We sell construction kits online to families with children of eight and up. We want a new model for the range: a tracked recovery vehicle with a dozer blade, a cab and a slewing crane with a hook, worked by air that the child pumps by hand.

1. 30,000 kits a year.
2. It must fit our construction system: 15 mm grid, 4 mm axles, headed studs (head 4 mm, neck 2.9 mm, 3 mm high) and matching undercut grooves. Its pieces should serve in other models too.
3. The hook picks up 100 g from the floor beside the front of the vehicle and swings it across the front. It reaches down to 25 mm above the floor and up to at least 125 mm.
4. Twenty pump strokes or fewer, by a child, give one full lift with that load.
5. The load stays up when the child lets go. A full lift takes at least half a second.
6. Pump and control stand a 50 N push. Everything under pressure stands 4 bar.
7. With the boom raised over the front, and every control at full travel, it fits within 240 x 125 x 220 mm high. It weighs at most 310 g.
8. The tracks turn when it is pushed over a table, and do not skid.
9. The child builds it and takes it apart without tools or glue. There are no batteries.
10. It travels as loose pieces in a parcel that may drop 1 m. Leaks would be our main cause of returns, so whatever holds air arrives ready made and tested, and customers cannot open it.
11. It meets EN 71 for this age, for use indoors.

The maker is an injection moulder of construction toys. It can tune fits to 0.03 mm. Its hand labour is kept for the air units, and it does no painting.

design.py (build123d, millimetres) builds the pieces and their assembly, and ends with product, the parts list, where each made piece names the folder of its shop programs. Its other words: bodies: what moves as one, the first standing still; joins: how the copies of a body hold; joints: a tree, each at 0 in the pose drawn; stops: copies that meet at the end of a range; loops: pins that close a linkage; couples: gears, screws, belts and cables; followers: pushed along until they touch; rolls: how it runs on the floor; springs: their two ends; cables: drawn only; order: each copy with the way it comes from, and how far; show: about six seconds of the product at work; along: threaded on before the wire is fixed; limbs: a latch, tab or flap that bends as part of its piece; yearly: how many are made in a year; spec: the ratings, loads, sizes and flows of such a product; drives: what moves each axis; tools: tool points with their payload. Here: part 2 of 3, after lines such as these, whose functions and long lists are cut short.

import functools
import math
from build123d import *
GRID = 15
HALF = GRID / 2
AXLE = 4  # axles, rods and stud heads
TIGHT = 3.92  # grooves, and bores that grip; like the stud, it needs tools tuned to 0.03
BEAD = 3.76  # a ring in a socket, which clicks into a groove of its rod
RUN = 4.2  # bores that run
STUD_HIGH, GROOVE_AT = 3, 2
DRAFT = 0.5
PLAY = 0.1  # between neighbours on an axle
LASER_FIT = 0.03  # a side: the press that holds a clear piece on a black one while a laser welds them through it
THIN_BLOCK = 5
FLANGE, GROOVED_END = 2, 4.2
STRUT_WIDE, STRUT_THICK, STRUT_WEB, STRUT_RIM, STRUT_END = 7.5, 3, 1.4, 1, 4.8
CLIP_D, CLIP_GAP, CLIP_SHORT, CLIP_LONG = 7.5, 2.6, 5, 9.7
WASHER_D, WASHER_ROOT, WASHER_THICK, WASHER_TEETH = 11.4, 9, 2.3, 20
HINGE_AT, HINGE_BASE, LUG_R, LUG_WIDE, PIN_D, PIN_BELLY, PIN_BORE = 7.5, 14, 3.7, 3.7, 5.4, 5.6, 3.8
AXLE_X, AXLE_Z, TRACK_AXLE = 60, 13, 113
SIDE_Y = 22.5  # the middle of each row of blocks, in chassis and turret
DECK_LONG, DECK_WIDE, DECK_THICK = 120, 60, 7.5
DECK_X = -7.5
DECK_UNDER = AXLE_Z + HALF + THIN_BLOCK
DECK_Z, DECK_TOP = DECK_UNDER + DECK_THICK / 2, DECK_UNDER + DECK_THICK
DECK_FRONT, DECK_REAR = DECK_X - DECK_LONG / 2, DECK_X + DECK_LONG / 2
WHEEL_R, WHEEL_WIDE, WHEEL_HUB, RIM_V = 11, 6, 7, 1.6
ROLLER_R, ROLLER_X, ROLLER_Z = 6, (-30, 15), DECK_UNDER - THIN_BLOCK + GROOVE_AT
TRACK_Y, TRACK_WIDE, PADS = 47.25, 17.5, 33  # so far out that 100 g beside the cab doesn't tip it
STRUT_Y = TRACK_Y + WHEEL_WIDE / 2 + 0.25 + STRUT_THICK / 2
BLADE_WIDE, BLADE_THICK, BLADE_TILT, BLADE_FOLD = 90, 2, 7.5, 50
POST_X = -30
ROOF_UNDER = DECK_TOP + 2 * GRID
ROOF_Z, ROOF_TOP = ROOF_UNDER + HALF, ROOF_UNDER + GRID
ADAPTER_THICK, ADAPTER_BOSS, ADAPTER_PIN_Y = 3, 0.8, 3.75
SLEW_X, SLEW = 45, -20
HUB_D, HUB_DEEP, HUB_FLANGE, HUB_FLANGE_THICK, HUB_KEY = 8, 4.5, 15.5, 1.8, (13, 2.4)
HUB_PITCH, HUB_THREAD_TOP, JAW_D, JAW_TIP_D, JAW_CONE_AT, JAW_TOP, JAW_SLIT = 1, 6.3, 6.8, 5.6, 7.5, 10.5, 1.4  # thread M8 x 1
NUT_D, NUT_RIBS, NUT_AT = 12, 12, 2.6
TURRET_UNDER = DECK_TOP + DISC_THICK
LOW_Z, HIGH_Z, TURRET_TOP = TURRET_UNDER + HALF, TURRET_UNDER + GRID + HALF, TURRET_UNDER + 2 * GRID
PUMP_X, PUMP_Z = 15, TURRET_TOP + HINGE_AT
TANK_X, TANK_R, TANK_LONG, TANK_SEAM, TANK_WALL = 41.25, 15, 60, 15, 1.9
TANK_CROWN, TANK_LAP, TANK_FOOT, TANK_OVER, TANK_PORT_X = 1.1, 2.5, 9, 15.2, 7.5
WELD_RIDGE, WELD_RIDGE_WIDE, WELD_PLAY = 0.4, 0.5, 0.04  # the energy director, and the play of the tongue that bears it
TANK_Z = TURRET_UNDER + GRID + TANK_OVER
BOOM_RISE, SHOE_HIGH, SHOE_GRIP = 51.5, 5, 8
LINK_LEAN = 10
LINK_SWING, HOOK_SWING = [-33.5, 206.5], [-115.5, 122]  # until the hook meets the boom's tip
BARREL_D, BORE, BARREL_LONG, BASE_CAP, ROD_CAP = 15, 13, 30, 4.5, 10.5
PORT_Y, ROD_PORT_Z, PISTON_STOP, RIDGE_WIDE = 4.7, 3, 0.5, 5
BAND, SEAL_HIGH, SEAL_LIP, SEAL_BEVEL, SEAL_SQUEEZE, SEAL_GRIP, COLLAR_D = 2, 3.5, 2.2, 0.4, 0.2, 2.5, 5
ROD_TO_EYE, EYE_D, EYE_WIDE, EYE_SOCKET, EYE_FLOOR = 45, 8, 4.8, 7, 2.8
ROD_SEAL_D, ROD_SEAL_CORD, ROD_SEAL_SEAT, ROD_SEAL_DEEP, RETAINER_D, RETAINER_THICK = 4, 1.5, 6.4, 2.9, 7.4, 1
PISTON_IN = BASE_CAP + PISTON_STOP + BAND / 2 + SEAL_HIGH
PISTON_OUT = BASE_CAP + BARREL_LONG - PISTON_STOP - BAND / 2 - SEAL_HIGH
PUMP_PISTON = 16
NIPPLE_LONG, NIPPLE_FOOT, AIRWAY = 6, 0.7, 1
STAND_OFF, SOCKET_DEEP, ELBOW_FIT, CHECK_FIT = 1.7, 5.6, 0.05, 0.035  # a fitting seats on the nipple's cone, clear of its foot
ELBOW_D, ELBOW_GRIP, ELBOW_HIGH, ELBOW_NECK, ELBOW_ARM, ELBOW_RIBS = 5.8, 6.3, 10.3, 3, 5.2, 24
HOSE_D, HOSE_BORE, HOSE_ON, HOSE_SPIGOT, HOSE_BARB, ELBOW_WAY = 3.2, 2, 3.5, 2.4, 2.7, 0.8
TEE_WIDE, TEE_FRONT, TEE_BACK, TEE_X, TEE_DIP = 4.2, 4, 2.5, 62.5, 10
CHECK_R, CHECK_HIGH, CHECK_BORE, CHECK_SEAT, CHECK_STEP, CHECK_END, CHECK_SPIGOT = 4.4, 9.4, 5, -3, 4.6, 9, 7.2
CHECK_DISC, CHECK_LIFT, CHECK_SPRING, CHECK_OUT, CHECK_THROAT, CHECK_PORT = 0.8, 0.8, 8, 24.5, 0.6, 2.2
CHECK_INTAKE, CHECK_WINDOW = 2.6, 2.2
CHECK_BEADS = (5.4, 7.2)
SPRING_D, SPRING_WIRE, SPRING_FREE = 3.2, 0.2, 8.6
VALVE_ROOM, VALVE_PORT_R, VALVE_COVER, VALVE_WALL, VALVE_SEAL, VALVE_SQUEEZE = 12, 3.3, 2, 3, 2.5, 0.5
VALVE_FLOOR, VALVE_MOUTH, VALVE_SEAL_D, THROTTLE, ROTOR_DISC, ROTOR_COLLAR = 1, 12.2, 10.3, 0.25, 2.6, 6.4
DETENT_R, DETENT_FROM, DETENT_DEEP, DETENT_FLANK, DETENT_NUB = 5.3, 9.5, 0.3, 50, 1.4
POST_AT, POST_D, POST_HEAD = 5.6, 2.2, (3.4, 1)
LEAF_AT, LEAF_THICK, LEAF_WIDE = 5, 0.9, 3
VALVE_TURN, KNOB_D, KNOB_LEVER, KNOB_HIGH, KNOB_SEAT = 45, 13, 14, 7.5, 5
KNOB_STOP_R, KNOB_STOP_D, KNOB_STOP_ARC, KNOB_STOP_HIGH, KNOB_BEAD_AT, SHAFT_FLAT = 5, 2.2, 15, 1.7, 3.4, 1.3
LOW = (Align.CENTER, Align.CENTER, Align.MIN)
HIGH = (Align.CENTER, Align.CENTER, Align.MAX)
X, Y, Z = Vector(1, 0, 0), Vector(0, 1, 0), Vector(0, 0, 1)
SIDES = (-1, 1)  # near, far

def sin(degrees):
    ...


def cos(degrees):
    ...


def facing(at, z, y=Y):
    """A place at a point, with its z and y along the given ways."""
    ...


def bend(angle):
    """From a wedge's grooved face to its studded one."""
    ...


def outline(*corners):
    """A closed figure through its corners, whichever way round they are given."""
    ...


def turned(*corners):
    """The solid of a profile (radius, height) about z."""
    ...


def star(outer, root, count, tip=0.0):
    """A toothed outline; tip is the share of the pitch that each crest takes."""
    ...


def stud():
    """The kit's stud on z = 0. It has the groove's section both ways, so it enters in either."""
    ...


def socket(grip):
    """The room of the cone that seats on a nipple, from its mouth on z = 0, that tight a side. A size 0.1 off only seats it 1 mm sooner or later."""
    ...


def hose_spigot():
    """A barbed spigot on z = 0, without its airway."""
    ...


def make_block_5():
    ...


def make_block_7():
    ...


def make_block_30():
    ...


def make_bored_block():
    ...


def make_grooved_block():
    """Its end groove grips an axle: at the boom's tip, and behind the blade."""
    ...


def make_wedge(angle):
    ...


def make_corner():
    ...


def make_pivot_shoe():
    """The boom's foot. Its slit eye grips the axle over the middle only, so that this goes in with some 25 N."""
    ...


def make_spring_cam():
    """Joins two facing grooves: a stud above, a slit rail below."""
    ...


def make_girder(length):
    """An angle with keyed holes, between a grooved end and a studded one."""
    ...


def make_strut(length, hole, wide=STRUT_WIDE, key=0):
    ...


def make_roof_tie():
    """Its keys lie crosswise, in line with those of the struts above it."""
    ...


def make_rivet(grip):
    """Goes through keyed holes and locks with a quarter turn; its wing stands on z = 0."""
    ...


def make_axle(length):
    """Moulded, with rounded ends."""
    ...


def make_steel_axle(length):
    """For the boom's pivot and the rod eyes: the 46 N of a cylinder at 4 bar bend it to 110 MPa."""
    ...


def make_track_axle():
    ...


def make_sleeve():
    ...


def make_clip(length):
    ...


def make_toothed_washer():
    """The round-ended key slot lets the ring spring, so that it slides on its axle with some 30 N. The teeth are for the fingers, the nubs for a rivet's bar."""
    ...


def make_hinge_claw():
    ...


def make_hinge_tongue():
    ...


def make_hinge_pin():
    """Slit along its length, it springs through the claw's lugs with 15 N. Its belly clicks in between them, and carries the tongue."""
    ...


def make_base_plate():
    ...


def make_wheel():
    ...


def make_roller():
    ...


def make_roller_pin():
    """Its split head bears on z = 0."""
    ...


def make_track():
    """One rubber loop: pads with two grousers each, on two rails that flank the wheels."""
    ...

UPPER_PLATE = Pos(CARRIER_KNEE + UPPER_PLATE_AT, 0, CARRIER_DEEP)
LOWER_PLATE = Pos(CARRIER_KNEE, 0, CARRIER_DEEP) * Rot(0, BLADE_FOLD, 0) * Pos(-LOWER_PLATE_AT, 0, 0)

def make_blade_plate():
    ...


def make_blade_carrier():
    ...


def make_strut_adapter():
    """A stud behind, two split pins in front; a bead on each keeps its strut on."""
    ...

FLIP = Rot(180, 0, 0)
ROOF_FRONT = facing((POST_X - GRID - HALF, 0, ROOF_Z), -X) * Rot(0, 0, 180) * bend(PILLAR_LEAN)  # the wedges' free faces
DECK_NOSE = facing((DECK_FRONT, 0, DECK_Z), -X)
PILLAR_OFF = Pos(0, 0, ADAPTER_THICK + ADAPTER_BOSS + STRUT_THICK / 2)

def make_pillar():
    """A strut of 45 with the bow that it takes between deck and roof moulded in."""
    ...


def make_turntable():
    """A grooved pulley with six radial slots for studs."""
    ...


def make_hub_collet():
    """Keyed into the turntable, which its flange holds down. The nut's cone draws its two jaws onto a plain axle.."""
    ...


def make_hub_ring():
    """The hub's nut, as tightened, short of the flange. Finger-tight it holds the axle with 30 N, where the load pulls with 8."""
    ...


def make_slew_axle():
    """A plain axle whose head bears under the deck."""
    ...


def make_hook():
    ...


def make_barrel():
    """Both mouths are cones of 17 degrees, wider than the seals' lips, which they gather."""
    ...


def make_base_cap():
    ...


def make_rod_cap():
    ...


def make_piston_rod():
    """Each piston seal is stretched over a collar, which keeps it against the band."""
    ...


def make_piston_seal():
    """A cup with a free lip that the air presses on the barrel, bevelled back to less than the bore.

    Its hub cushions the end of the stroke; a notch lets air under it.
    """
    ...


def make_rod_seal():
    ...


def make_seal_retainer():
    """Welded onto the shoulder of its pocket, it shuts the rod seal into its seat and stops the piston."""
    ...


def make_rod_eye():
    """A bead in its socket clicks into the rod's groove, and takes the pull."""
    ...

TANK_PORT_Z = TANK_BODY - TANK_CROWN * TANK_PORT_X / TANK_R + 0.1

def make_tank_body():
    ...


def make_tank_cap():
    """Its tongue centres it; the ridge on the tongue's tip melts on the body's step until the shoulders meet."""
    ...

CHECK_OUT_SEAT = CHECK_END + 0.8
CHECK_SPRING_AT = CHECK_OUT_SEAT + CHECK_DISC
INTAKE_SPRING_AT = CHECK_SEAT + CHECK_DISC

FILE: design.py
def make_check_body():
    """Along z, with its socket toward -y."""
    with BuildPart() as body:
        with BuildSketch(Plane.XY.offset(-CHECK_R)):
            Circle(CHECK_R)
            Rectangle(2 * CHECK_R, CHECK_R, align=(Align.CENTER, Align.MAX))
        extrude(amount=CHECK_R + CHECK_STEP)
        fillet(body.edges().group_by(Axis.Z)[0], 0.5)
        Cylinder(CHECK_SPIGOT / 2, CHECK_END, align=LOW)
        mouth = CHECK_HIGH - STAND_OFF
        with Locations(facing((0, 0, 0), -Y, Z)):
            add(turned((0, CHECK_R), (3.9, CHECK_R), (3.9, CHECK_R + 0.8), (2.9, CHECK_R + 0.8), (2.9, mouth), (0, mouth)))
        with Locations(facing(-mouth * Y, Y, Z)):
            add(socket(CHECK_FIT), mode=Mode.SUBTRACT)
        r = CHECK_BORE / 2
        add(turned((0, -CHECK_R), (1.5, -CHECK_R), (1, 0.5 - CHECK_R), (CHECK_INTAKE / 2, CHECK_SEAT), (r, CHECK_SEAT), (r, CHECK_END), (0, CHECK_END)),
            mode=Mode.SUBTRACT)
    return body.part


def make_check_seat():
    """The delivery seat, a soft plug. Its back takes the intake spring."""
    r, port_r, guide = CHECK_BORE / 2 + 0.03, CHECK_PORT / 2, SPRING_D / 2 + PLAY
    foot, back = INTAKE_SPRING_AT + CHECK_LIFT, INTAKE_SPRING_AT + CHECK_SPRING
    with BuildPart() as seat:
        add(turned((port_r, back), (guide, back), (guide + 0.07, foot), (r - 0.15, foot), (r - 0.08, back), (r, back + 0.4), (r, CHECK_END), (3.3, CHECK_END),
                   (3.3, CHECK_OUT_SEAT), (port_r, CHECK_OUT_SEAT)))
        with BuildSketch(Plane.XY.offset(back)):
            Rectangle(CHECK_WINDOW, 2 * CHECK_BORE)
        extrude(amount=foot - back, taper=-DRAFT, mode=Mode.SUBTRACT)
    return seat.part


def make_check_disc():
    """Four lugs guide it, and the air passes between them."""
    with BuildPart() as disc:
        with BuildSketch():
            with PolarLocations(0, 2, angular_range=180):
                Rectangle(CHECK_BORE, 1.1)
            Circle(CHECK_BORE / 2 - 0.1, mode=Mode.INTERSECT)
            Circle(1.7)
        extrude(amount=CHECK_DISC)
        Cylinder(1, CHECK_DISC + 0.6, align=LOW)
    return disc.part


def make_check_spring():
    with BuildPart() as spring:
        Cylinder(SPRING_D / 2, CHECK_SPRING, align=LOW)
        Cylinder(SPRING_D / 2 - SPRING_WIRE, CHECK_SPRING, align=LOW, mode=Mode.SUBTRACT)
    return spring.part


def make_check_housing():
    r, stop, end = CHECK_R + 0.3, CHECK_SPRING_AT + CHECK_LIFT, CHECK_SPRING_AT + CHECK_SPRING
    bore, throat, tip = CHECK_SPIGOT / 2 - LASER_FIT, CHECK_THROAT / 2, CHECK_OUT + HOSE_ON
    with BuildPart() as housing:
        add(turned((0, CHECK_STEP), (r, CHECK_STEP), (r, end - 1.6), (1.6, end + 1.8), (1.6, CHECK_OUT), (0, CHECK_OUT)))
        with Locations(*((0, 0, z) for z in CHECK_BEADS)):
            add(turned((0, -0.5), (r, -0.5), (r + 0.25, -0.25), (r + 0.25, 0.25), (r, 0.5), (0, 0.5)))
        with Locations((0, 0, CHECK_OUT)):
            add(hose_spigot())
        add(turned((0, tip), (throat, tip), (throat, CHECK_OUT - 1), (AIRWAY / 2, CHECK_OUT - 1.3), (AIRWAY / 2, end), (SPRING_D / 2 + 0.15, end), (2.1, stop),
                   (CHECK_BORE / 2, stop), (CHECK_BORE / 2, CHECK_OUT_SEAT), (bore, CHECK_OUT_SEAT), (bore, CHECK_STEP + 0.3), (bore + 0.3, CHECK_STEP),
                   (0, CHECK_STEP)), mode=Mode.SUBTRACT)
    return housing.part


# Hand valve, four ports and three positions

VALVE_PORTS = {"P": 90, "A": 180, "R": 270, "B": 0}
ROTOR_FACE = VALVE_FLOOR + VALVE_SEAL - VALVE_SQUEEZE
LEAF_ROOT, LEAF_TIP = ROTOR_FACE + ROTOR_DISC, GRID - VALVE_WALL - 0.3
VALVE_SPIGOT_AT = VALVE_COVER + NIPPLE_LONG - HOSE_ON
KNOB_AT = GRID + 2 * PLAY


def port(name):
    return VALVE_PORT_R * cos(VALVE_PORTS[name]), VALVE_PORT_R * sin(VALVE_PORTS[name])


def stop_arc(half, wide):
    with BuildSketch() as arc:
        SlotArc(CenterArc((0, 0), KNOB_STOP_R, -90 - half, 2 * half, mode=Mode.PRIVATE), wide)
    return arc.sketch


def detent_vee(play=0.0):
    """The section of a leaf's nub on +x; with play, that of its notch."""
    root, tip = LEAF_AT - 0.1, DETENT_R + DETENT_DEEP + play
    flat = 0.15 + play / 2
    base = flat + (tip - root) / math.tan(math.radians(DETENT_FLANK))
    return outline((root, -base), (tip, -flat), (tip, flat), (root, base))


def make_valve_housing(staked=True):
    """Three notches for each leaf of the rotor mark the valve's places. Four posts are hot-staked over the seated cover: 7 MPa for the seal's 100 N."""
    r, back = VALVE_ROOM / 2, GRID - VALVE_WALL
    head_d, head_high = POST_HEAD if staked else (POST_D, POST_HEAD[1] * (POST_HEAD[0] / POST_D) ** 2)
    with BuildPart() as housing:
        Box(GRID, GRID, GRID, align=LOW)
        add(turned((0, 0), (VALVE_MOUTH / 2, 0), (r, DETENT_FROM - 0.7), (DETENT_R, DETENT_FROM), (DETENT_R, back),
                   (RUN / 2, back), (RUN / 2, GRID), (0, GRID)), mode=Mode.SUBTRACT)
        with GridLocations(2 * POST_AT, 2 * POST_AT, 2, 2):
            Cylinder(POST_D / 2, VALVE_COVER, align=HIGH)
            with Locations((0, 0, -VALVE_COVER)):
                Cylinder(head_d / 2, head_high, align=HIGH)
        with BuildSketch(Plane.XY.offset(back)):
            with Locations(*(Rot(0, 0, leaf + k * VALVE_TURN) for leaf in (0, 180) for k in (-1, 0, 1))):
                add(detent_vee(0.04))
        extrude(amount=LEAF_ROOT - back, mode=Mode.SUBTRACT)
        with BuildSketch(Plane.XY.offset(GRID)):  # the knob's lug runs in this arc, and stops at its ends
            add(stop_arc(VALVE_TURN + KNOB_STOP_ARC - math.degrees(0.15 / KNOB_STOP_R), KNOB_STOP_D + 0.3))
        extrude(amount=-KNOB_STOP_HIGH - PLAY, mode=Mode.SUBTRACT)
        with Locations(*(facing((0, s * HALF, HALF), s * Y, Z) for s in SIDES)):
            add(stud())
    return housing.part


def make_valve_cover():
    """Its plate seats on the housing, which sets the seal's squeeze. The spigots are barbed; P and R are throttled."""
    r, collar = VALVE_MOUTH / 2 - PLAY / 2, ROTOR_FACE - 0.6
    with BuildPart() as cover:
        Box(GRID, GRID, VALVE_COVER, align=HIGH)
        add(turned((0, 0), (r, 0), (r, VALVE_FLOOR - 0.2), (r - 0.2, VALVE_FLOOR), (0, VALVE_FLOOR)))
        with GridLocations(2 * POST_AT, 2 * POST_AT, 2, 2):
            Cylinder((POST_D + PLAY) / 2, VALVE_COVER, align=HIGH, mode=Mode.SUBTRACT)
        with Locations(*(facing((*port(name), -VALVE_SPIGOT_AT), -Z) for name in "PAB")):
            Cylinder(ELBOW_NECK / 2, VALVE_SPIGOT_AT, align=HIGH)
            add(hose_spigot())
        for name in VALVE_PORTS:
            waist, way = (THROTTLE if name in "PR" else AIRWAY) / 2, AIRWAY / 2
            with Locations(port(name)):
                Cylinder(1.1, collar, align=LOW)  # collars keep the seal from turning
                add(turned((0, -GRID), (way, -GRID), (way, -0.6), (waist, -0.1), (waist, 0.1), (way, 0.6), (way, collar), (0, collar)), mode=Mode.SUBTRACT)
    return cover.part


def make_valve_seal():
    """Greased, and squeezed by a fifth; it fills 83% of its room."""
    with BuildPart() as seal:
        with BuildSketch():
            Circle(VALVE_SEAL_D / 2)
            with Locations(*(port(name) for name in VALVE_PORTS)):
                Circle(1.05, mode=Mode.SUBTRACT)
        extrude(amount=VALVE_SEAL)
    return seal.part


def make_valve_rotor():
    """Centred, its channels lie on A and B alone; turned, one joins P and the other R. Two leaves click into each place with 50 N mm, and rest there unbent."""
    r, back, neck, end = VALVE_ROOM / 2 - 0.15, GRID - VALVE_WALL, KNOB_AT + KNOB_BEAD_AT, KNOB_AT + KNOB_SEAT
    with BuildPart() as rotor:
        add(turned((0, ROTOR_FACE), (r, ROTOR_FACE), (r, LEAF_ROOT), (AXLE / 2, LEAF_ROOT), (AXLE / 2, back - 1.5), (ROTOR_COLLAR / 2, back - 1.5),
                   (ROTOR_COLLAR / 2, back), (AXLE / 2, back), (AXLE / 2, neck - 0.7), (AXLE / 2 - 0.2, neck - 0.5), (AXLE / 2 - 0.2, neck + 0.4),
                   (AXLE / 2, neck + 0.5), (AXLE / 2, end - 0.4), (AXLE / 2 - 0.4, end), (0, end)))
        with BuildSketch(Plane.XY.offset(LEAF_ROOT)):
            with PolarLocations(LEAF_AT - LEAF_THICK / 2, 2):
                Rectangle(LEAF_THICK, LEAF_WIDE)
        extrude(amount=LEAF_TIP - LEAF_ROOT)
        with BuildSketch(Plane.XY.offset(LEAF_TIP)):
            with PolarLocations(0, 2):
                add(detent_vee())
        extrude(amount=-DETENT_NUB)
        with BuildSketch(Plane.XY.offset(ROTOR_FACE)):
            for name in "AB":
                SlotArc(CenterArc((0, 0), VALVE_PORT_R, VALVE_PORTS[name] - VALVE_TURN, 2 * VALVE_TURN, mode=Mode.PRIVATE), 1.4)
        extrude(amount=1.3, mode=Mode.SUBTRACT)
        with Locations((SHAFT_FLAT, 0, KNOB_AT)):
            Box(AXLE, GRID, GRID, align=(Align.MIN, Align.CENTER, Align.MIN), mode=Mode.SUBTRACT)
    return rotor.part


def make_valve_knob():
    """A disc with a sloping pointer above and a lever below. A flat turns the rotor, and a bead keeps the knob on it."""
    r, bead, floor = TIGHT / 2, KNOB_BEAD_AT, KNOB_SEAT + 0.5
    with BuildPart() as knob:
        Cylinder(KNOB_D / 2, 2, align=LOW)
        with BuildSketch():
            add(outline((0.4, KNOB_D / 2 - 0.2), (-0.4, KNOB_D / 2 - 0.2), (-3.2, 0), (-2, -KNOB_LEVER), (2, -KNOB_LEVER), (3.2, 0)))
        extrude(amount=KNOB_HIGH, taper=2)
        with BuildSketch(Plane.YZ):
            add(outline((1, KNOB_HIGH), (KNOB_D / 2, KNOB_HIGH), (KNOB_D / 2, 2.5)))
        extrude(amount=KNOB_D / 2, both=True, mode=Mode.SUBTRACT)
        with BuildPart(mode=Mode.SUBTRACT):
            add(turned((0, 0), (r, 0), (r, bead - 0.5), (BEAD / 2, bead - 0.2), (BEAD / 2, bead + 0.3), (r, bead + 0.4), (r, floor), (0, floor)))
            with Locations((SHAFT_FLAT - 0.04, 0, 0)):
                Box(AXLE, GRID, GRID, align=(Align.MIN, Align.CENTER, Align.CENTER), mode=Mode.SUBTRACT)
        with Locations((0, 3.8 - KNOB_LEVER, 0)):
            Box(1.8, 5.6, floor, align=LOW, mode=Mode.SUBTRACT)
        with BuildSketch():
            add(stop_arc(KNOB_STOP_ARC, KNOB_STOP_D))
        extrude(amount=-KNOB_STOP_HIGH)
    return knob.part


# Fittings and hoses


def make_elbow():
    """Its ribbed socket goes over a nipple from z = 0; the hose leaves along x."""
    r, tip = ELBOW_NECK / 2, ELBOW_ARM + HOSE_ON
    with BuildPart() as elbow:
        with BuildSketch():
            add(star(ELBOW_D, ELBOW_D - 0.36, ELBOW_RIBS))
        extrude(amount=ELBOW_GRIP)
        add(turned((0, ELBOW_GRIP), (ELBOW_D / 2 - 0.25, ELBOW_GRIP), (r, ELBOW_GRIP + 1.5), (r, ELBOW_HIGH - 1.6), (0, ELBOW_HIGH - 1.6)))
        with BuildLine():
            ThreePointArc((0, 0, ELBOW_HIGH - 1.6), (1.6 - 1.6 * cos(45), 0, ELBOW_HIGH - 1.6 + 1.6 * sin(45)), (1.6, 0, ELBOW_HIGH))
        with BuildSketch(Plane.XY.offset(ELBOW_HIGH - 1.6)):
            Circle(r)
        sweep()
        with Locations(facing(ELBOW_HIGH * Z, X)):
            add(turned((0, 1.6), (r, 1.6), (r, ELBOW_ARM), (0, ELBOW_ARM)))
            with Locations((0, 0, ELBOW_ARM)):
                add(hose_spigot())
            Cylinder(ELBOW_WAY / 2, tip, align=LOW, mode=Mode.SUBTRACT)
        add(socket(ELBOW_FIT), mode=Mode.SUBTRACT)
        add(turned((0, 0), (0.6, 0), (0.6, ELBOW_HIGH - 0.2), (0, ELBOW_HIGH + 0.3)), mode=Mode.SUBTRACT)
    return elbow.part


TEE_PORTS = {"in": facing(-TEE_FRONT * X, -X), -1: facing(-TEE_WIDE / 2 * Y, -Y, Z), 1: facing(TEE_WIDE / 2 * Y, Y, Z)}


def make_tee():
    """Three spigots, and a stud to park it by."""
    with BuildPart() as tee:
        with Locations((-TEE_FRONT, 0, 0)):
            Box(TEE_FRONT + TEE_BACK, TEE_WIDE, TEE_WIDE, align=(Align.MIN, Align.CENTER, Align.CENTER))
        with Locations(facing(TEE_BACK * X, X)):
            add(stud())
        with Locations(*TEE_PORTS.values()):
            add(hose_spigot())
        Cylinder(AIRWAY / 2 + 0.05, 2 * GRID, rotation=(90, 0, 0), mode=Mode.SUBTRACT)
        with Locations(facing((0, 0, 0), -X)):
            Cylinder(AIRWAY / 2, GRID, align=LOW, mode=Mode.SUBTRACT)
    return tee.part


def point(place, *at):
    return tuple((place * Pos(*at)).position) if at else tuple(place.position)


def way(place, along=Z):
    return tuple((place * Pos(along)).position - place.position)


def hose_line(start, through, end):
    """A hose's middle, straight where it sits on its two spigots."""
    with BuildLine() as run:
        Line(point(start), point(start, 0, 0, HOSE_ON))
        Spline(point(start, 0, 0, HOSE_ON), *through, point(end, 0, 0, HOSE_ON), tangents=(way(start), way(end, -Z)), tangent_scalars=(1, 1))
        Line(point(end, 0, 0, HOSE_ON), point(end))
    return run.wire()


def make_hose(start, through, end):
    walls = [Shell.sweep(Wire.make_circle(d / 2, Plane(start)), hose_line(start, through, end)) for d in (HOSE_D, HOSE_BORE)]
    rims = [[Wire([min(wall.edges(), key=lambda e: (e.bounding_box().center() - place.position).length)]) for wall in walls] for place in (start, end)]
    with BuildPart() as hose:
        add(Solid(Shell([*walls[0].faces(), *walls[1].faces(), *(Face(outer, [inner]) for outer, inner in rims)])))
    return hose.part


# Places in the chassis

AXLES = [Pos(s * AXLE_X, 0, AXLE_Z) for s in SIDES]  # front, rear
ROLLERS = [Pos(x, 0, ROLLER_Z) for x in ROLLER_X]
BLADE = AXLES[0] * Rot(0, BLADE_TILT - 90, 0) * Pos(0, 0, GRID - GROOVE_AT)

# Places in the turret

TURRET = Pos(SLEW_X, 0, 0) * Rot(0, 0, SLEW)
PIVOT = Pos(0, 0, HIGH_Z)
LOWER_BOOM = PIVOT * Rot(0, BOOM_RISE - 90, 0)
KNEE = LOWER_BOOM * Pos(0, 0, SHOE_HIGH + 3 * GRID)
UPPER_BOOM = KNEE * bend(30)
ROD_AXLE = UPPER_BOOM * Pos(0, 0, GRID)
BOOM_TIP = UPPER_BOOM * Pos(0, 0, 6 * GRID) * bend(15)
LINKS = Pos(point(BOOM_TIP, 0, 0, GRID - GROOVE_AT)) * Rot(0, LINK_LEAN, 0)
HOOK = LINKS * Pos(0, 0, -GRID)
LINK_Y = HALF + PLAY + STRUT_THICK / 2

FOOT = Vector(-HALF - HINGE_AT, 0, LOW_Z)  # the lift cylinders' hinge pins
REACH = ROD_AXLE.position - FOOT
LIFT_TILT = math.degrees(math.atan2(REACH.X, REACH.Z))
LIFT_PISTON = REACH.length - HINGE_AT - ROD_TO_EYE
LIFT = {s: Pos(FOOT + s * SIDE_Y * Y) * Rot(0, LIFT_TILT, 0) * Pos(0, 0, HINGE_AT) * Rot(0, 0, 90 + 90 * s) for s in SIDES}
PUMP = facing((PUMP_X, HINGE_AT - SIDE_Y, PUMP_Z), Y, -Z)
CYLINDERS = [(LIFT[-1], LIFT_PISTON), (LIFT[1], LIFT_PISTON), (PUMP, PUMP_PISTON)]
ROD_CAP_AT = BASE_CAP + BARREL_LONG
CYLINDER_PORTS = (BASE_CAP / 2, ROD_CAP_AT + ROD_PORT_Z)

VALVE = facing((PUMP_X, GRID, HIGH_Z), Y, Z)
CHECK = PUMP * Pos(0, -HALF - CHECK_HIGH, CYLINDER_PORTS[0]) * Rot(0, 0, 180)
TANK = facing((TANK_X, TANK_SEAM, TANK_Z), -Y, Z)
ELBOWS = [
    *(LIFT[s] * Plane((0, -HALF - STAND_OFF, z), x_dir=Z, z_dir=-Y).location for s in SIDES for z in CYLINDER_PORTS),
    TANK * Pos(-TANK_PORT_X, 0, TANK_PORT_Z + STAND_OFF) * Rot(0, 0, 196),
    TANK * Pos(TANK_PORT_X, 0, TANK_PORT_Z + STAND_OFF) * Rot(0, 0, -90),
]
ELBOW_OUT = facing((ELBOW_ARM, 0, ELBOW_HIGH), X)
TEES = [Pos(TEE_X, y, z) * Rot(0, TEE_DIP, 0) for y, z in ((-0.5, 47), (-2, 38))]
VALVE_OUT = {name: VALVE * facing((*port(name), -VALVE_SPIGOT_AT), -Z) for name in "PAB"}

# The hose kinks at a radius of about 5. The pump hose, which never moves, bends to 7; no other bends to less than three diameters.
HOSES = {
    "Pump hose": (CHECK * Pos(0, 0, CHECK_OUT), [(19.5, 23.1, 91.1), (26.4, 22.9, 87.1), (30.3, 9.6, 83.2), (28.9, -7.2, 81.3),
                                                 (26.3, -25.5, 78.9), (16.5, -31.5, 71.8), (17.7, -38, 66.6)], ELBOWS[4] * ELBOW_OUT),
    "Tank hose": (ELBOWS[5] * ELBOW_OUT, [(48.9, -40.1, 54.5), (49.7, -23.4, 46.9), (46.4, -11.9, 46.3), (36.9, -6.6, 48.6),
                                          (30.4, -6.4, 51.9), (26, -6.6, 54.8), (18.4, -3.3, 61)], VALVE_OUT["P"]),
    "Lift hose": (VALVE_OUT["A"], [(20.7, -3.1, 56.2), (32.4, -4.5, 46.5), (45.5, -0.9, 48.1)], TEES[0] * TEE_PORTS["in"]),
    "Lowering hose": (VALVE_OUT["B"], [(20.1, -7.7, 53.4), (33.5, -7.1, 43.9), (45.5, -3.7, 40.2)], TEES[1] * TEE_PORTS["in"]),
}


def boom_angle(piston):
    """How far the boom stands above its drawn place, with the lift pistons there."""
    arm, leg = (ROD_AXLE.position - PIVOT.position).length, (FOOT - PIVOT.position).length
    spread = [math.acos((arm**2 + leg**2 - (p + HINGE_AT + ROD_TO_EYE) ** 2) / (2 * arm * leg)) for p in (piston, LIFT_PISTON)]
    return math.degrees(spread[0] - spread[1])


def across(y, gap=Z):
    """The place of a round piece on a cross axle: its z points outward, its x along gap."""
    return Plane((0, y, 0), x_dir=gap, z_dir=Y if y >= 0 else -Y).location


if __name__ == "__main__":
    block_5, block_7, block_30, bored_block = make_block_5(), make_block_7(), make_block_30(), make_bored_block()
    grooved_block, wedge_15, corner, spring_cam = make_grooved_block(), make_wedge(15), make_corner(), make_spring_cam()
    girder_15, girder_30 = make_girder(GRID), make_girder(2 * GRID)
    side_strut, roof_strut, link = make_strut(2 * AXLE_X, TIGHT), make_strut(3 * GRID, TIGHT), make_strut(GRID, RUN)
    short_rivet, long_rivet = make_rivet(STRUT_THICK + FLANGE), make_rivet(2 * STRUT_THICK)
    track_axle, sleeve = make_track_axle(), make_sleeve()
    clip, long_clip, washer = make_clip(CLIP_SHORT), make_clip(CLIP_LONG), make_toothed_washer()
    claw, tongue, hinge_pin = make_hinge_claw(), make_hinge_tongue(), make_hinge_pin()
    wheel, roller, roller_pin, track = make_wheel(), make_roller(), make_roller_pin(), make_track()
    blade_plate, adapter, pillar, roof_tie = make_blade_plate(), make_strut_adapter(), make_pillar(), make_roof_tie()
    barrel, base_cap, rod_cap, piston_rod = make_barrel(), make_base_cap(), make_rod_cap(), make_piston_rod()

    piston_seal, rod_seal, retainer, rod_eye = make_piston_seal(), make_rod_seal(), make_seal_retainer(), make_rod_eye()
    check_disc, check_spring, elbow, tee = make_check_disc(), make_check_spring(), make_elbow(), make_tee()

    beside_block = HALF + PLAY
    behind_washer = beside_block + WASHER_THICK
    past_link = LINK_Y + STRUT_THICK / 2 + PLAY + CLIP_SHORT / 2
    ALONG_BOOM = Rot(0, 0, 90)  # turns a girder's flanges to the top and the near side
    pump_hinge = Pos(PUMP_X, -SIDE_Y, PUMP_Z)

    assembly = Compound(children=[
        Pos(DECK_X, 0, DECK_Z) * make_base_plate(),  # Base plate-1
        *[Pos(x, s * SIDE_Y, DECK_UNDER - THIN_BLOCK) * block_5 for x in (-AXLE_X, *ROLLER_X, AXLE_X) for s in SIDES],  # Block 5
        *[Pos(AXLE_X, s * SIDE_Y, DECK_Z) * block_7 for s in SIDES],  # Block 7.5
        *[facing((DECK_REAR, s * SIDE_Y, DECK_Z), X) * spring_cam for s in SIDES],  # Spring cam
        *[a * Pos(0, s * SIDE_Y, 0) * bored_block for a in AXLES for s in SIDES],  # Bored block
        *[a * across(0, X) * track_axle for a in AXLES],  # Track axle
        *[AXLES[1] * across(s * HALF) * sleeve for s in SIDES],  # Sleeve
        *[a * across(s * (DECK_WIDE / 2 + PLAY)) * washer for a in AXLES for s in SIDES],  # Toothed washer
        *[a * across(s * TRACK_Y) * wheel for a in AXLES for s in SIDES],  # Wheel
        *[r * across(s * TRACK_Y, X) * roller for r in ROLLERS for s in SIDES],  # Roller
        *[r * across(s * (TRACK_Y + WHEEL_WIDE / 2 + PLAY), X) * roller_pin for r in ROLLERS for s in SIDES],  # Roller pin
        *[Pos(0, s * TRACK_Y, 0) * Rot(90, 0, 0) * track for s in SIDES],  # Track
        *[Pos(0, 0, AXLE_Z) * across(s * STRUT_Y, X) * side_strut for s in SIDES],  # Side strut
        *[a * across(s * (STRUT_Y + STRUT_THICK / 2)) * washer for a in AXLES for s in SIDES],  # Toothed washer

        BLADE * FLIP * grooved_block,  # Grooved block-1
        *[AXLES[0] * across(s * beside_block) * washer for s in SIDES],  # Toothed washer
        *[AXLES[0] * across(s * (behind_washer + CLIP_SHORT / 2), -X) * clip for s in SIDES],  # Clip
        BLADE * make_blade_carrier(),  # Blade carrier-1
        *[BLADE * place * blade_plate for place in (UPPER_PLATE, LOWER_PLATE)],  # Blade plate

        facing((POST_X, -SIDE_Y, ROOF_UNDER), -Z) * girder_30,  # Girder 30-1
        facing((POST_X, SIDE_Y, DECK_TOP), Z, -Y) * girder_30,  # Girder 30-2
        Pos(POST_X, SIDE_Y, DECK_TOP) * spring_cam,  # Spring cam-3
        Pos(POST_X, -SIDE_Y, ROOF_UNDER) * corner,  # Corner-1
        facing((POST_X, GRID, ROOF_Z), Y, -Z) * corner,  # Corner-2
        facing((POST_X, GRID, ROOF_Z), -Y, -Z) * girder_30,  # Girder 30-3
        facing((POST_X - GRID - HALF, -SIDE_Y, ROOF_Z), X) * girder_15,  # Girder 15-1
        facing((POST_X - GRID - HALF, SIDE_Y, ROOF_Z), X, -Z) * girder_15,  # Girder 15-2
        *[Pos(0, s * SIDE_Y, 0) * ROOF_FRONT * FLIP * wedge_15 for s in SIDES],  # Wedge 15
        *[Pos(0, s * SIDE_Y, 0) * place * adapter for place in (DECK_NOSE, ROOF_FRONT) for s in SIDES],  # Strut adapter
        *[Pos(0, s * (SIDE_Y + ADAPTER_PIN_Y), 0) * DECK_NOSE * PILLAR_OFF * pillar for s in SIDES],  # Pillar
        *[Pos(POST_X - k * GRID, 0, ROOF_TOP + STRUT_THICK / 2) * Rot(0, 0, 90) * roof_strut for k in (1, 2)],  # Roof strut
        *[Pos(POST_X - GRID - HALF, s * HALF, ROOF_TOP - STRUT_THICK / 2) * roof_tie for s in SIDES],  # Roof tie
        *[Pos(POST_X - GRID, s * SIDE_Y, ROOF_TOP + STRUT_THICK) * Rot(0, 0, 90) * short_rivet for s in SIDES],  # Short rivet
        *[Pos(POST_X - k * GRID, s * HALF, ROOF_TOP - STRUT_THICK) * FLIP * long_rivet for k in (1, 2) for s in SIDES],  # Long rivet

        TURRET * Pos(0, 0, DECK_TOP) * make_turntable(),  # Turntable-1
        TURRET * Pos(0, 0, TURRET_UNDER) * make_hub_collet(),  # Hub collet-1
        TURRET * Pos(0, 0, TURRET_UNDER) * make_hub_ring(),  # Hub ring-1
        TURRET * Pos(0, 0, TURRET_UNDER) * make_slew_axle(),  # Slew axle-1
        *[TURRET * Pos(0, s * SIDE_Y, TURRET_UNDER) * spring_cam for s in SIDES],  # Spring cam
        *[TURRET * facing((-HALF, s * SIDE_Y, LOW_Z), X) * block_30 for s in SIDES],  # Block 30
        TURRET * facing((GRID + HALF, -SIDE_Y, LOW_Z), X) * girder_15,  # Girder 15-3
        TURRET * facing((GRID + HALF, SIDE_Y, LOW_Z), X, -Z) * girder_15,  # Girder 15-4
        *[TURRET * facing((TANK_X, s * SIDE_Y, LOW_Z), X) * block_7 for s in SIDES],  # Block 7.5
        *[TURRET * PIVOT * Pos(0, s * SIDE_Y, 0) * bored_block for s in SIDES],  # Bored block
        TURRET * facing((PUMP_X, -SIDE_Y, TURRET_TOP), -Z) * girder_15,  # Girder 15-5
        *[TURRET * facing((-HALF, s * SIDE_Y, LOW_Z), -X) * spring_cam for s in SIDES],  # Spring cam
        *[TURRET * facing((-HALF, s * SIDE_Y, LOW_Z), -X) * tongue for s in SIDES],  # Hinge tongue
        *[TURRET * LIFT[s] * FLIP * claw for s in SIDES],  # Hinge claw
        *[TURRET * Pos(FOOT) * across(s * SIDE_Y, X) * hinge_pin for s in SIDES],  # Hinge pin
        TURRET * pump_hinge * facing(-HINGE_AT * Z, Z, X) * claw,  # Hinge claw-3
        TURRET * pump_hinge * facing(HINGE_AT * Y, -Y, X) * tongue,  # Hinge tongue-3
        TURRET * pump_hinge * facing((0, 0, 0), X) * hinge_pin,  # Hinge pin-3
        TURRET * pump_hinge * facing(HINGE_AT * Y, Y, X) * spring_cam,  # Spring cam-8

        TURRET * PIVOT * across(0) * make_steel_axle(50),  # Axle 50-1
        *[TURRET * PIVOT * across(s * (GRID - PLAY)) * FLIP * washer for s in SIDES],  # Toothed washer
        *[TURRET * PIVOT * across(s * (beside_block + CLIP_SHORT / 2)) * clip for s in SIDES],  # Clip
        TURRET * LOWER_BOOM * make_pivot_shoe(),  # Pivot shoe-1
        TURRET * LOWER_BOOM * Pos(0, 0, SHOE_HIGH) * ALONG_BOOM * girder_30,  # Girder 30-4
        TURRET * KNEE * Pos(0, 0, -GRID) * ALONG_BOOM * girder_15,  # Girder 15-6
        TURRET * KNEE * make_wedge(30),  # Wedge 30-1
        *[TURRET * ROD_AXLE * Pos(0, 0, s * (HALF + HALF / 2)) * block_7 for s in SIDES],  # Block 7.5
        TURRET * ROD_AXLE * bored_block,  # Bored block-7
        TURRET * UPPER_BOOM * facing(6 * GRID * Z, -Z) * make_girder(4 * GRID),  # Girder 60-1
        TURRET * BOOM_TIP * FLIP * wedge_15,  # Wedge 15-3
        TURRET * BOOM_TIP * grooved_block,  # Grooved block-2
        TURRET * ROD_AXLE * across(0) * make_steel_axle(60),  # Axle 60-1
        *[TURRET * ROD_AXLE * across(s * beside_block) * washer for s in SIDES],  # Toothed washer
        *[TURRET * ROD_AXLE * across(s * GRID, X) * long_clip for s in SIDES],  # Long clip
        *[TURRET * ROD_AXLE * across(s * (SIDE_Y + CLIP_SHORT), X) * clip for s in SIDES],  # Clip
        TURRET * LINKS * across(0) * make_axle(40),  # Axle 40-1
        *[TURRET * LINKS * across(s * past_link) * clip for s in SIDES],  # Clip
        *[TURRET * LINKS * Pos(0, 0, -HALF) * across(s * LINK_Y) * link for s in SIDES],  # Link
        TURRET * HOOK * across(0) * make_axle(30),  # Axle 30-1
        *[TURRET * HOOK * across(s * y) * clip for y in (CLIP_SHORT, past_link) for s in SIDES],  # Clip
        TURRET * HOOK * make_hook(),  # Hook-1

        *[TURRET * c * base_cap for c, _ in CYLINDERS],  # Base cap
        *[TURRET * c * Pos(0, 0, BASE_CAP) * barrel for c, _ in CYLINDERS],  # Barrel
        *[TURRET * c * Pos(0, 0, ROD_CAP_AT) * rod_cap for c, _ in CYLINDERS],  # Rod cap
        *[TURRET * c * Pos(0, 0, ROD_CAP_AT + (RETAINER_THICK + ROD_SEAL_DEEP) / 2) * rod_seal for c, _ in CYLINDERS],  # Rod seal
        *[TURRET * c * Pos(0, 0, ROD_CAP_AT) * retainer for c, _ in CYLINDERS],  # Seal retainer
        *[TURRET * c * Pos(0, 0, p) * piston_rod for c, p in CYLINDERS],  # Piston rod
        *[TURRET * c * Pos(0, 0, p) * facing(s * BAND / 2 * Z, s * Z) * piston_seal for c, p in CYLINDERS for s in SIDES],  # Piston seal
        *[TURRET * c * Pos(0, 0, p + ROD_TO_EYE) * rod_eye for c, p in CYLINDERS[:2]],  # Rod eye
        TURRET * PUMP * Pos(0, 0, PUMP_PISTON + ROD_TO_EYE) * Rot(0, 0, 90) * rod_eye,  # Rod eye-3
        TURRET * TANK * make_tank_body(),  # Tank body-1
        TURRET * TANK * Pos(0, 0, -WELD_RIDGE) * Rot(0, 180, 0) * make_tank_cap(),  # Tank cap-1
        TURRET * CHECK * make_check_body(),  # Check body-1
        TURRET * CHECK * make_check_seat(),  # Check seat-1
        *[TURRET * CHECK * Pos(0, 0, z) * check_disc for z in (CHECK_SEAT, CHECK_OUT_SEAT)],  # Check disc
        *[TURRET * CHECK * Pos(0, 0, z) * check_spring for z in (CHECK_SPRING_AT, INTAKE_SPRING_AT)],  # Check spring
        TURRET * CHECK * make_check_housing(),  # Check housing-1
        TURRET * VALVE * make_valve_housing(),  # Valve housing-1
        TURRET * VALVE * make_valve_cover(),  # Valve cover-1
        TURRET * VALVE * Pos(0, 0, VALVE_FLOOR) * make_valve_seal(),  # Valve seal-1
        TURRET * VALVE * make_valve_rotor(),  # Valve rotor-1
        TURRET * VALVE * Pos(0, 0, KNOB_AT) * make_valve_knob(),  # Valve knob-1
        *[TURRET * place * elbow for place in ELBOWS],  # Elbow
        *[TURRET * place * tee for place in TEES],  # Tee
        TURRET * make_hose(*HOSES["Pump hose"]),  # Pump hose-1
        TURRET * make_hose(*HOSES["Tank hose"]),  # Tank hose-1
        TURRET * make_hose(*HOSES["Lift hose"]),  # Lift hose-1
        TURRET * make_hose(*HOSES["Lowering hose"]),  # Lowering hose-1
    ])

# Colours are in the resin; nothing is painted.
RED, BLACK, SILVER, BLUE = "#b3202a plastic", "#1f2124 plastic", "#9a9ea3 plastic", "#1565c0 plastic"
POM = "acetal (POM)"
MOULDED = {
    ("ABS", BLACK): ["Base plate", "Girder 15", "Girder 30", "Girder 60", "Roof strut", "Roof tie", "Link", "Tank body", "Tank cap"],
    ("ABS", SILVER): ["Side strut", "Pillar", "Blade plate"],
    ("PA6", RED): ["Block 5", "Block 7.5", "Bored block", "Grooved block", "Wedge 15", "Wedge 30", "Corner", "Pivot shoe", "Blade carrier",
                   "Hinge claw", "Hinge tongue", "Turntable"],
    ("PA6", BLACK): ["Block 30", "Valve housing", "Valve cover"],
    ("PC", BLACK): ["Base cap", "Rod cap", "Check body"],
    ("HDPE", BLACK): ["Elbow", "Check seat"],
    ("PA6", BLUE): ["Tee"],
    (POM, RED): ["Spring cam", "Sleeve", "Clip", "Long clip", "Toothed washer", "Roller pin", "Strut adapter", "Short rivet", "Long rivet",
                 "Hinge pin", "Hub collet", "Hub ring", "Hook", "Rod eye"],
    (POM, BLACK): ["Track axle", "Slew axle", "Axle 30", "Axle 40", "Wheel", "Roller"],
    (POM, BLUE): ["Piston rod", "Valve rotor", "Valve knob"],
    ("PC", "clear"): ["Barrel", "Seal retainer", "Check housing"],
    ("rubber NBR", "black rubber"): ["Piston seal", "Check disc", "Valve seal"],
    ("rubber EPDM", "black rubber"): ["Track"],
}
pieces = {name: {"folder": name.lower().replace(" ", "_").replace(".", "_"), "material": material, "finish": finish}
          for (material, finish), names in MOULDED.items() for name in names}
for name in ("Check spring", "Axle 50", "Axle 60"):
    pieces[name] = {"folder": name.lower().replace(" ", "_"), "material": "stainless steel 304", "finish": "stainless steel"}
pieces["Valve housing"]["set"] = True  # its four posts are staked over the cover
for name, male, ends in (("Hub collet", True, (HUB_THREAD_TOP, HUB_FLANGE_THICK)), ("Hub ring", False, (NUT_AT, JAW_CONE_AT - 0.4))):
    pieces[name]["threads"] = [{"male": male, "d": HUB_D, "pitch": HUB_PITCH, "from": [0, 0, ends[0]], "to": [0, 0, ends[1]]}]
pieces["Rod seal"] = {"bought": f"ORING {ROD_SEAL_D}x{ROD_SEAL_CORD}"}  # nitrile, 50 Shore A
for name in HOSES:
    pieces[name] = {"bought": f"soft air hose {HOSE_D} x {HOSE_BORE}, cut to length", "material": "TPE", "finish": BLUE, "tube": HOSE_D}


def of(name, *numbers):
    return [f"{name}-{n}" for n in numbers]


joins = []


def put(copy, come, travel, *onto, how="press", **more):
    """A step of the assembly, and the joins that it makes. A group's joins are given as pairs."""
    joins.extend([*(other if isinstance(other, tuple) else (copy, other)), how] for other in onto)
    return {"put": [copy], "from": list(come), "travel": travel, **more}


def first(copy):
    return {"put": [copy]}


def lay(copy, *onto, how="threaded"):
    joins.extend([copy, other, "press"] for other in onto)
    return {"put": [copy], "in_place": how}


def group(name, *steps):
    return {"group": name, "steps": list(steps)}


def quarter_turn(x, y):
    return {"at": [x, y, ROOF_TOP], "axis": [0, 0, 1], "angle": 90}


REAR, FAR = Vector(way(TURRET, X)), Vector(way(TURRET, Y))
PAIR = ((1, -1), (2, 1))  # number and side of a pair's copies
BOOM_BACK = Vector(way(TURRET * LOWER_BOOM, X))


def cylinder_steps(n):
    axis = Vector(way(TURRET * CYLINDERS[n - 1][0]))
    return [
        group(f"piston {n}", first(f"Piston rod-{n}"), put(f"Piston seal-{2 * n - 1}", -axis, 10, f"Piston rod-{n}", how="snap"),
              put(f"Piston seal-{2 * n}", axis, 50, f"Piston rod-{n}", how="snap")),
        group(f"cylinder {n}", first(f"Rod cap-{n}"), put(f"Rod seal-{n}", -axis, 10, f"Rod cap-{n}"),
              *(put(f"{name}-{n}", -axis, 10, f"Rod cap-{n}", how="weld") for name in ("Seal retainer", "Barrel")),
              put(f"@piston {n}", -axis, 70), put(f"Base cap-{n}", -axis, 10, f"Barrel-{n}", how="weld"), put(f"Rod eye-{n}", axis, 10, f"Piston rod-{n}")),
    ]


def hinge_steps(n, claw_side, pin_way):
    return group(f"hinge {n}", first(f"Hinge tongue-{n}"), put(f"Hinge claw-{n}", claw_side, 15), put(f"Hinge pin-{n}", pin_way, 20, f"Hinge claw-{n}"))


CHECK_AXIS = Vector(way(TURRET * CHECK))
air_parts = [
    *(step for n in (1, 2, 3) for step in cylinder_steps(n)),
    group("tank", first("Tank body-1"), put("Tank cap-1", FAR, 10, "Tank body-1", how="weld")),
    group("check valve", first("Check body-1"), put("Check disc-1", CHECK_AXIS, 20), put("Check spring-2", CHECK_AXIS, 20),
          put("Check seat-1", CHECK_AXIS, 20, "Check body-1"), put("Check disc-2", CHECK_AXIS, 10), put("Check spring-1", CHECK_AXIS, 10),
          put("Check housing-1", CHECK_AXIS, 15, "Check body-1", how="weld")),
    # Pressed on at the works, with epoxy in the gap round the nipple's root: the two stay together for good.
    group("pump", first("@cylinder 3"), put("@check valve", Z, 60, ("Check body-1", "Base cap-3"))),
    group("valve ports", first("Valve cover-1"), put("Valve seal-1", FAR, 10, "Valve cover-1")),
    group("valve", first("Valve housing-1"), put("Valve rotor-1", -FAR, 25), put("@valve ports", -FAR, 10, ("Valve housing-1", "Valve cover-1"), how="stake"),
          put("Valve knob-1", FAR, 10, "Valve rotor-1")),
]
chassis = [
    first("Base plate-1"),
    put("Block 5-1", -Y, 20, "Base plate-1"),
    put("Bored block-1", -Y, 20, "Block 5-1"),
    put("Track axle-1", -Y, 93),
    put("Clip-1", Y, 78, "Track axle-1"),
    put("Toothed washer-9", Y, 78, "Track axle-1"),
    put("Grooved block-1", Y, 78, "Track axle-1"),
    put("Toothed washer-10", Y, 58, "Track axle-1"),
    put("Clip-2", Y, 58, "Track axle-1"),
    put("Block 5-2", Y, 40, "Base plate-1"),
    put("Bored block-2", Y, 48, "Block 5-2"),
    put("Blade carrier-1", -Y, 70, "Grooved block-1"),
    *(put(f"Blade plate-{n}", -Y, 100, "Blade carrier-1") for n in (1, 2)),
    *(put(f"Block 5-{n + k}", s * Y, 40, "Base plate-1") for k in (2, 4) for n, s in PAIR),
    *(step for n, s in PAIR for step in (put(f"Spring cam-{n}", s * Y, 40, "Base plate-1"), put(f"Block 7.5-{n}", s * Y, 40, f"Spring cam-{n}"),
                                         put(f"Block 5-{n + 6}", s * Y, 40, f"Block 7.5-{n}"))),
    put("Bored block-3", -Y, 40, "Block 5-7"),
    put("Track axle-2", -Y, 108),
    *(put(f"Sleeve-{n}", Y, 78) for n in (1, 2)),
    put("Bored block-4", Y, 48, "Block 5-8"),
]
cab = [
    put("Girder 30-1", -Y, 40, "Base plate-1"),
    put("Spring cam-3", Y, 40, "Base plate-1"),
    put("Girder 30-2", Y, 40, "Spring cam-3"),
    {**put("Corner-1", Y, 20, "Girder 30-1"), "path": [[0, 12, 0], [0, 0, 30]]},
    group("roof", first("Roof strut-1"),
          *(put(f"Short rivet-{n}", Z, 15, "Roof strut-1") for n, s in PAIR),
          *(put(f"Girder 15-{n}", -Z, 15, f"Short rivet-{n}", turn=quarter_turn(POST_X - GRID, s * SIDE_Y)) for n, s in PAIR),
          put("Wedge 15-2", -Z, 20, "Girder 15-2"),
          {**put("Wedge 15-1", Y, 20, "Girder 15-1"), "path": [[0, 14, 0], [0, 0, -30]]},
          *(step for n, s in PAIR for step in (put(f"Roof tie-{n}", -Z, 25),
                                               put(f"Long rivet-{n}", -Z, 25, "Roof strut-1", turn=quarter_turn(POST_X - GRID, s * HALF)))),
          put("Roof strut-2", Z, 15),
          *(put(f"Long rivet-{n + 2}", -Z, 25, "Roof strut-2", turn=quarter_turn(POST_X - 2 * GRID, s * HALF)) for n, s in PAIR)),
    put("@roof", Z, 25, ("Girder 15-1", "Corner-1")),
    put("Corner-2", Y, 40, "Girder 30-2", "Girder 15-2"),
    put("Girder 30-3", Z, 30, "Corner-1", "Corner-2"),
    *(step for n, s in PAIR for step in (
        group(f"pillar {n}", first(f"Pillar-{n}"), put(f"Strut adapter-{n}", way(DECK_NOSE, -Z), 15, f"Pillar-{n}"),
              put(f"Strut adapter-{n + 2}", way(ROOF_FRONT, -Z), 15, f"Pillar-{n}")),
        put(f"@pillar {n}", s * Y, 40, (f"Strut adapter-{n}", "Base plate-1"), (f"Strut adapter-{n + 2}", f"Wedge 15-{n}")))),
]
tracks = [
    step for n, s in PAIR for step in (
        *(put(f"Toothed washer-{n + 2 * k}", s * Y, 33, f"Track axle-{k + 1}") for k in (0, 1)),
        *(put(f"Wheel-{n + 2 * k}", s * Y, 33) for k in (0, 1)),
        *(group(f"roller {n + k}", first(f"Roller pin-{n + k}"), put(f"Roller-{n + k}", -s * Y, 38)) for k in (0, 2)),
        *(put(f"@roller {n + k}", s * Y, 35, (f"Roller pin-{n + k}", f"Block 5-{n + k + 2}")) for k in (0, 2)),
        lay(f"Track-{n}", how="wound"),
        put(f"Side strut-{n}", s * Y, 15, *of("Track axle", 1, 2)),
        *(put(f"Toothed washer-{n + 4 + 2 * k}", s * Y, 10, f"Track axle-{k + 1}") for k in (0, 1)))
]
boom = [
    group("hook", first("Axle 30-1"), put("Hook-1", FAR, 25), *(put(f"Clip-{n + 8}", s * FAR, 20, "Axle 30-1") for n, s in PAIR)),
    group("boom", first("Pivot shoe-1"),
          put("Girder 30-4", BOOM_BACK, 20, "Pivot shoe-1"),
          put("Girder 15-6", BOOM_BACK, 20, "Girder 30-4"),
          put("Wedge 30-1", FAR, 20, "Girder 15-6"),
          put("Block 7.5-5", FAR, 20, "Wedge 30-1"),
          put("Bored block-7", FAR, 20, "Block 7.5-5"),
          put("Block 7.5-6", FAR, 20, "Bored block-7"),
          put("Girder 60-1", FAR, 20, "Block 7.5-6"),
          put("Wedge 15-3", FAR, 20, "Girder 60-1"),
          put("Grooved block-2", FAR, 20, "Wedge 15-3"),
          put("Axle 40-1", FAR, 35, "Grooved block-2"),
          put("Link-1", -FAR, 20),
          put("Clip-7", -FAR, 15, "Axle 40-1"),
          put("@hook", FAR, 40),
          put("Link-2", FAR, 20),
          put("Clip-8", FAR, 15, "Axle 40-1"),
          put("Axle 60-1", FAR, 55),
          put("Axle 50-1", FAR, 60, "Pivot shoe-1"),
          *(step for n, s in PAIR for step in (
              put(f"Clip-{n + 10}", s * FAR, 25, "Axle 30-1"),
              put(f"Toothed washer-{n + 12}", s * FAR, 30, "Axle 60-1"), put(f"Long clip-{n}", s * FAR, 30, "Axle 60-1"),
              put(f"Clip-{n + 2}", s * FAR, 30, "Axle 50-1"), put(f"Toothed washer-{n + 10}", s * FAR, 30, "Axle 50-1"),
              put(f"Bored block-{n + 4}", s * FAR, 30)))),
]
turret = [
    put("Turntable-1", Z, 60),
    put("Hub collet-1", Z, 25),
    put("Slew axle-1", -Z, 45, "Hub collet-1"),
    put("Hub ring-1", Z, 15),  # screwed on by its moulded thread
    *(step for n, s in PAIR for step in (put(f"Spring cam-{n + 3}", s * FAR, 40, "Turntable-1"), put(f"Block 30-{n}", REAR, 45, f"Spring cam-{n + 3}"))),
    {**put("@boom", REAR, 30, ("Bored block-5", "Block 30-1"), ("Bored block-6", "Block 30-2")), "path": [list(30 * REAR), [0, 0, 50]]},
    put("@valve", REAR, 40, ("Valve housing-1", "Block 30-2")),
    # The valve's hoses go on while its spigots lie open from above, behind and the near side.
    *(lay(f"{name} hose-1", "Valve cover-1") for name in ("Lowering", "Lift", "Tank")),
    *(put(f"Tee-{n}", way(TURRET * TEES[n - 1], X), 20, hose) for n, hose in ((1, "Lift hose-1"), (2, "Lowering hose-1"))),
    put("Elbow-6", way(TURRET * ELBOWS[5], -X), 20, "Tank hose-1"),
    put("Girder 15-5", REAR, 40, "Block 30-1"),
    hinge_steps(3, (-Z - FAR).normalized(), REAR),
    {**put("@hinge 3", FAR, 12, ("Hinge claw-3", "Girder 15-5")), "path": [list(12 * FAR), list(60 * REAR)]},
    put("Spring cam-8", REAR, 40, "Hinge tongue-3"),
    put("@pump", REAR, 40, ("Base cap-3", "Spring cam-8"), ("Rod cap-3", "Valve housing-1")),
    put("Girder 15-3", -FAR, 40, "Block 30-1"),
    put("Girder 15-4", Z, 60, "Block 30-2"),
    *(step for n, s in PAIR for step in (
        put(f"Block 7.5-{n + 2}", s * FAR, 40, f"Girder 15-{n + 2}"),
        put(f"Spring cam-{n + 5}", s * FAR, 50, f"Block 30-{n}"),
        hinge_steps(n, way(TURRET * LIFT[s]), s * FAR),
        group(f"lift {n}", first(f"@cylinder {n}"), put(f"@hinge {n}", way(TURRET * LIFT[s], X), 25, (f"Hinge claw-{n}", f"Base cap-{n}"))),
        put(f"@lift {n}", s * FAR, 60, (f"Hinge tongue-{n}", f"Spring cam-{n + 5}")),
        put(f"Clip-{n + 4}", s * FAR, 15, "Axle 60-1"))),
    put("@tank", FAR, 80, ("Tank body-1", "Block 7.5-3"), ("Tank cap-1", "Block 7.5-4"), ("Elbow-6", "Tank body-1")),
    *(put(f"Elbow-{k + 1}", way(TURRET * ELBOWS[k]), 30, onto)
      for k, onto in enumerate(["Base cap-1", "Rod cap-1", "Base cap-2", "Rod cap-2", "Tank body-1"])),
    lay("Pump hose-1", "Check housing-1", "Elbow-5"),
]

SIDE_NAME = {-1: "near", 1: "far"}
WHEELS = {f"{SIDE_NAME[s]} {end} {kind.lower()}": (f"{kind}-{n + 2 * k}", point(places[k], 0, s * TRACK_Y, 0), n)
          for kind, places in (("Wheel", AXLES), ("Roller", ROLLERS)) for k, end in enumerate(("front", "rear")) for n, s in PAIR}
RODS = {1: "near rod", 2: "far rod", 3: "pump rod"}
bodies = {
    "chassis": ["Base plate-1"],
    **{name: [copy] for name, (copy, _, _) in WHEELS.items()},
    "turret": ["Turntable-1", "Hub collet-1", "Hub ring-1", "Slew axle-1", *of("Spring cam", 4, 5, 6, 7, 8),
               *of("Block 30", 1, 2), *of("Girder 15", 3, 4, 5), *of("Block 7.5", 3, 4), *of("Bored block", 5, 6), *of("Hinge tongue", 1, 2, 3), "Hinge claw-3",
               "Hinge pin-3", "Base cap-3", "Barrel-3", "Rod cap-3", "Rod seal-3", "Seal retainer-3", "Tank body-1", "Tank cap-1", "Check body-1", "Check seat-1",
               *of("Check spring", 1, 2), "Check housing-1", "Valve housing-1", "Valve cover-1", "Valve seal-1", *of("Elbow", 5, 6), *of("Tee", 1, 2),
               *(f"{name}-1" for name in HOSES)],
    "boom": ["Pivot shoe-1", "Girder 30-4", "Girder 15-6", "Wedge 30-1", *of("Block 7.5", 5, 6), "Bored block-7", "Girder 60-1", "Wedge 15-3", "Grooved block-2",
             "Axle 50-1", "Axle 60-1", "Axle 40-1", *of("Toothed washer", 11, 12, 13, 14), *of("Long clip", 1, 2), *of("Clip", 3, 4, 5, 6, 7, 8)],
    "links": [*of("Link", 1, 2), "Axle 30-1", *of("Clip", 9, 10, 11, 12)],  # the axle is free to turn in the links
    "hook": ["Hook-1"],
    **{f"{SIDE_NAME[s]} cylinder": [*(f"{name}-{n}" for name in ("Base cap", "Barrel", "Rod cap", "Rod seal", "Seal retainer", "Hinge claw", "Hinge pin")),
                                    *of("Elbow", 2 * n - 1, 2 * n)] for n, s in PAIR},
    **{name: [f"Piston rod-{n}", f"Rod eye-{n}", *of("Piston seal", 2 * n - 1, 2 * n)] for n, name in RODS.items()},
    "knob": ["Valve rotor-1", "Valve knob-1"],
    "intake disc": ["Check disc-1"],
    "delivery disc": ["Check disc-2"],
}


def joint(name, kind, on, moves, place, axis, **more):
    return {"name": name, "type": kind, "on": on, "moves": moves, "at": point(TURRET * place), "axis": way(TURRET * place, axis), **more}


STROKE = {n: [PISTON_IN - piston, PISTON_OUT - piston] for n, (_, piston) in enumerate(CYLINDERS, 1)}
SLIDES = {1: "near lift", 2: "far lift", 3: "pump"}
BOOM_RANGE = [boom_angle(PISTON_IN), boom_angle(PISTON_OUT)]
BESIDE_CAB = 62 - SLEW  # the slew from which the boom goes right down, 62 degrees off the front
joints = [
    *({"name": name, "type": "hinge", "on": "chassis", "moves": name, "at": at, "axis": [0, 1, 0]} for name, (_, at, _) in WHEELS.items()),
    joint("slew", "hinge", "chassis", "turret", Pos(0, 0, DECK_TOP), Z),
    # The boom's lowest place is free once it is slewed off the cab. Air trapped by the centred valve holds it, behind these seals
    joint("boom", "hinge", "turret", "boom", PIVOT, Y, range=BOOM_RANGE, after={"slew": BESIDE_CAB}, holds_by=["Piston seal-1", "Barrel-1"]),
    joint("links", "hinge", "boom", "links", LINKS, Y, range=LINK_SWING, holds_by="load"),
    joint("hook", "hinge", "links", "hook", HOOK, Y, range=HOOK_SWING, holds_by="load"),
    *(joint(f"{SIDE_NAME[s]} foot", "hinge", "turret", f"{SIDE_NAME[s]} cylinder", Pos(FOOT + s * SIDE_Y * Y), Y) for s in SIDES),
    *(joint(SLIDES[n], "slide", f"{SIDE_NAME[s]} cylinder", RODS[n], LIFT[s] * Pos(0, 0, LIFT_PISTON), Z, range=STROKE[n], after={"slew": BESIDE_CAB}) for n, s in PAIR),
    joint("pump", "slide", "turret", "pump rod", PUMP * Pos(0, 0, PUMP_PISTON), Z, range=STROKE[3], holds_by=["Piston seal-5", "Barrel-3"]),
    joint("valve", "hinge", "turret", "knob", VALVE, Z, range=[-VALVE_TURN, VALVE_TURN], holds_by=["Valve seal-1", "Valve rotor-1"]),
    joint("intake", "slide", "turret", "intake disc", CHECK * Pos(0, 0, CHECK_SEAT), Z, range=[0, CHECK_LIFT], holds_by="load"),
    joint("delivery", "slide", "turret", "delivery disc", CHECK * Pos(0, 0, CHECK_OUT_SEAT), Z, range=[0, CHECK_LIFT], holds_by="load"),
]
LEAVES = [{"name": f"{name} detent", "of": "Valve rotor-1", "range": [0, 4.5],
           "at": point(TURRET * VALVE, s * (LEAF_AT - LEAF_THICK / 2), 0, LEAF_ROOT + PLAY), "axis": way(TURRET * VALVE, -s * Y),
           "box": [[s * LEAF_AT - 1.2, -LEAF_WIDE, LEAF_ROOT + PLAY], [s * LEAF_AT + 1.2, LEAF_WIDE, LEAF_TIP + PLAY]]}
          for name, s in (("front", 1), ("rear", -1))]
stops = [
    *({"joint": SLIDES[n], "at": STROKE[n][k], "between": [f"Piston seal-{2 * n - 1 + k}", f"{cap}-{n}"]}
      for n in SLIDES for k, cap in enumerate(("Base cap", "Seal retainer"))),
    *({"joint": "boom", "at": BOOM_RANGE[k], "between": [f"Piston seal-{1 + k}", f"{cap}-1"]} for k, cap in enumerate(("Base cap", "Seal retainer"))),
    *({"joint": "valve", "at": s * VALVE_TURN, "between": ["Valve knob-1", "Valve housing-1"]} for s in SIDES),
    {"joint": "intake", "at": 0, "between": ["Check disc-1", "Check body-1"]},
    {"joint": "intake", "at": CHECK_LIFT, "between": ["Check disc-1", "Check seat-1"]},
    {"joint": "delivery", "at": 0, "between": ["Check disc-2", "Check seat-1"]},
    {"joint": "delivery", "at": CHECK_LIFT, "between": ["Check disc-2", "Check housing-1"]},
]
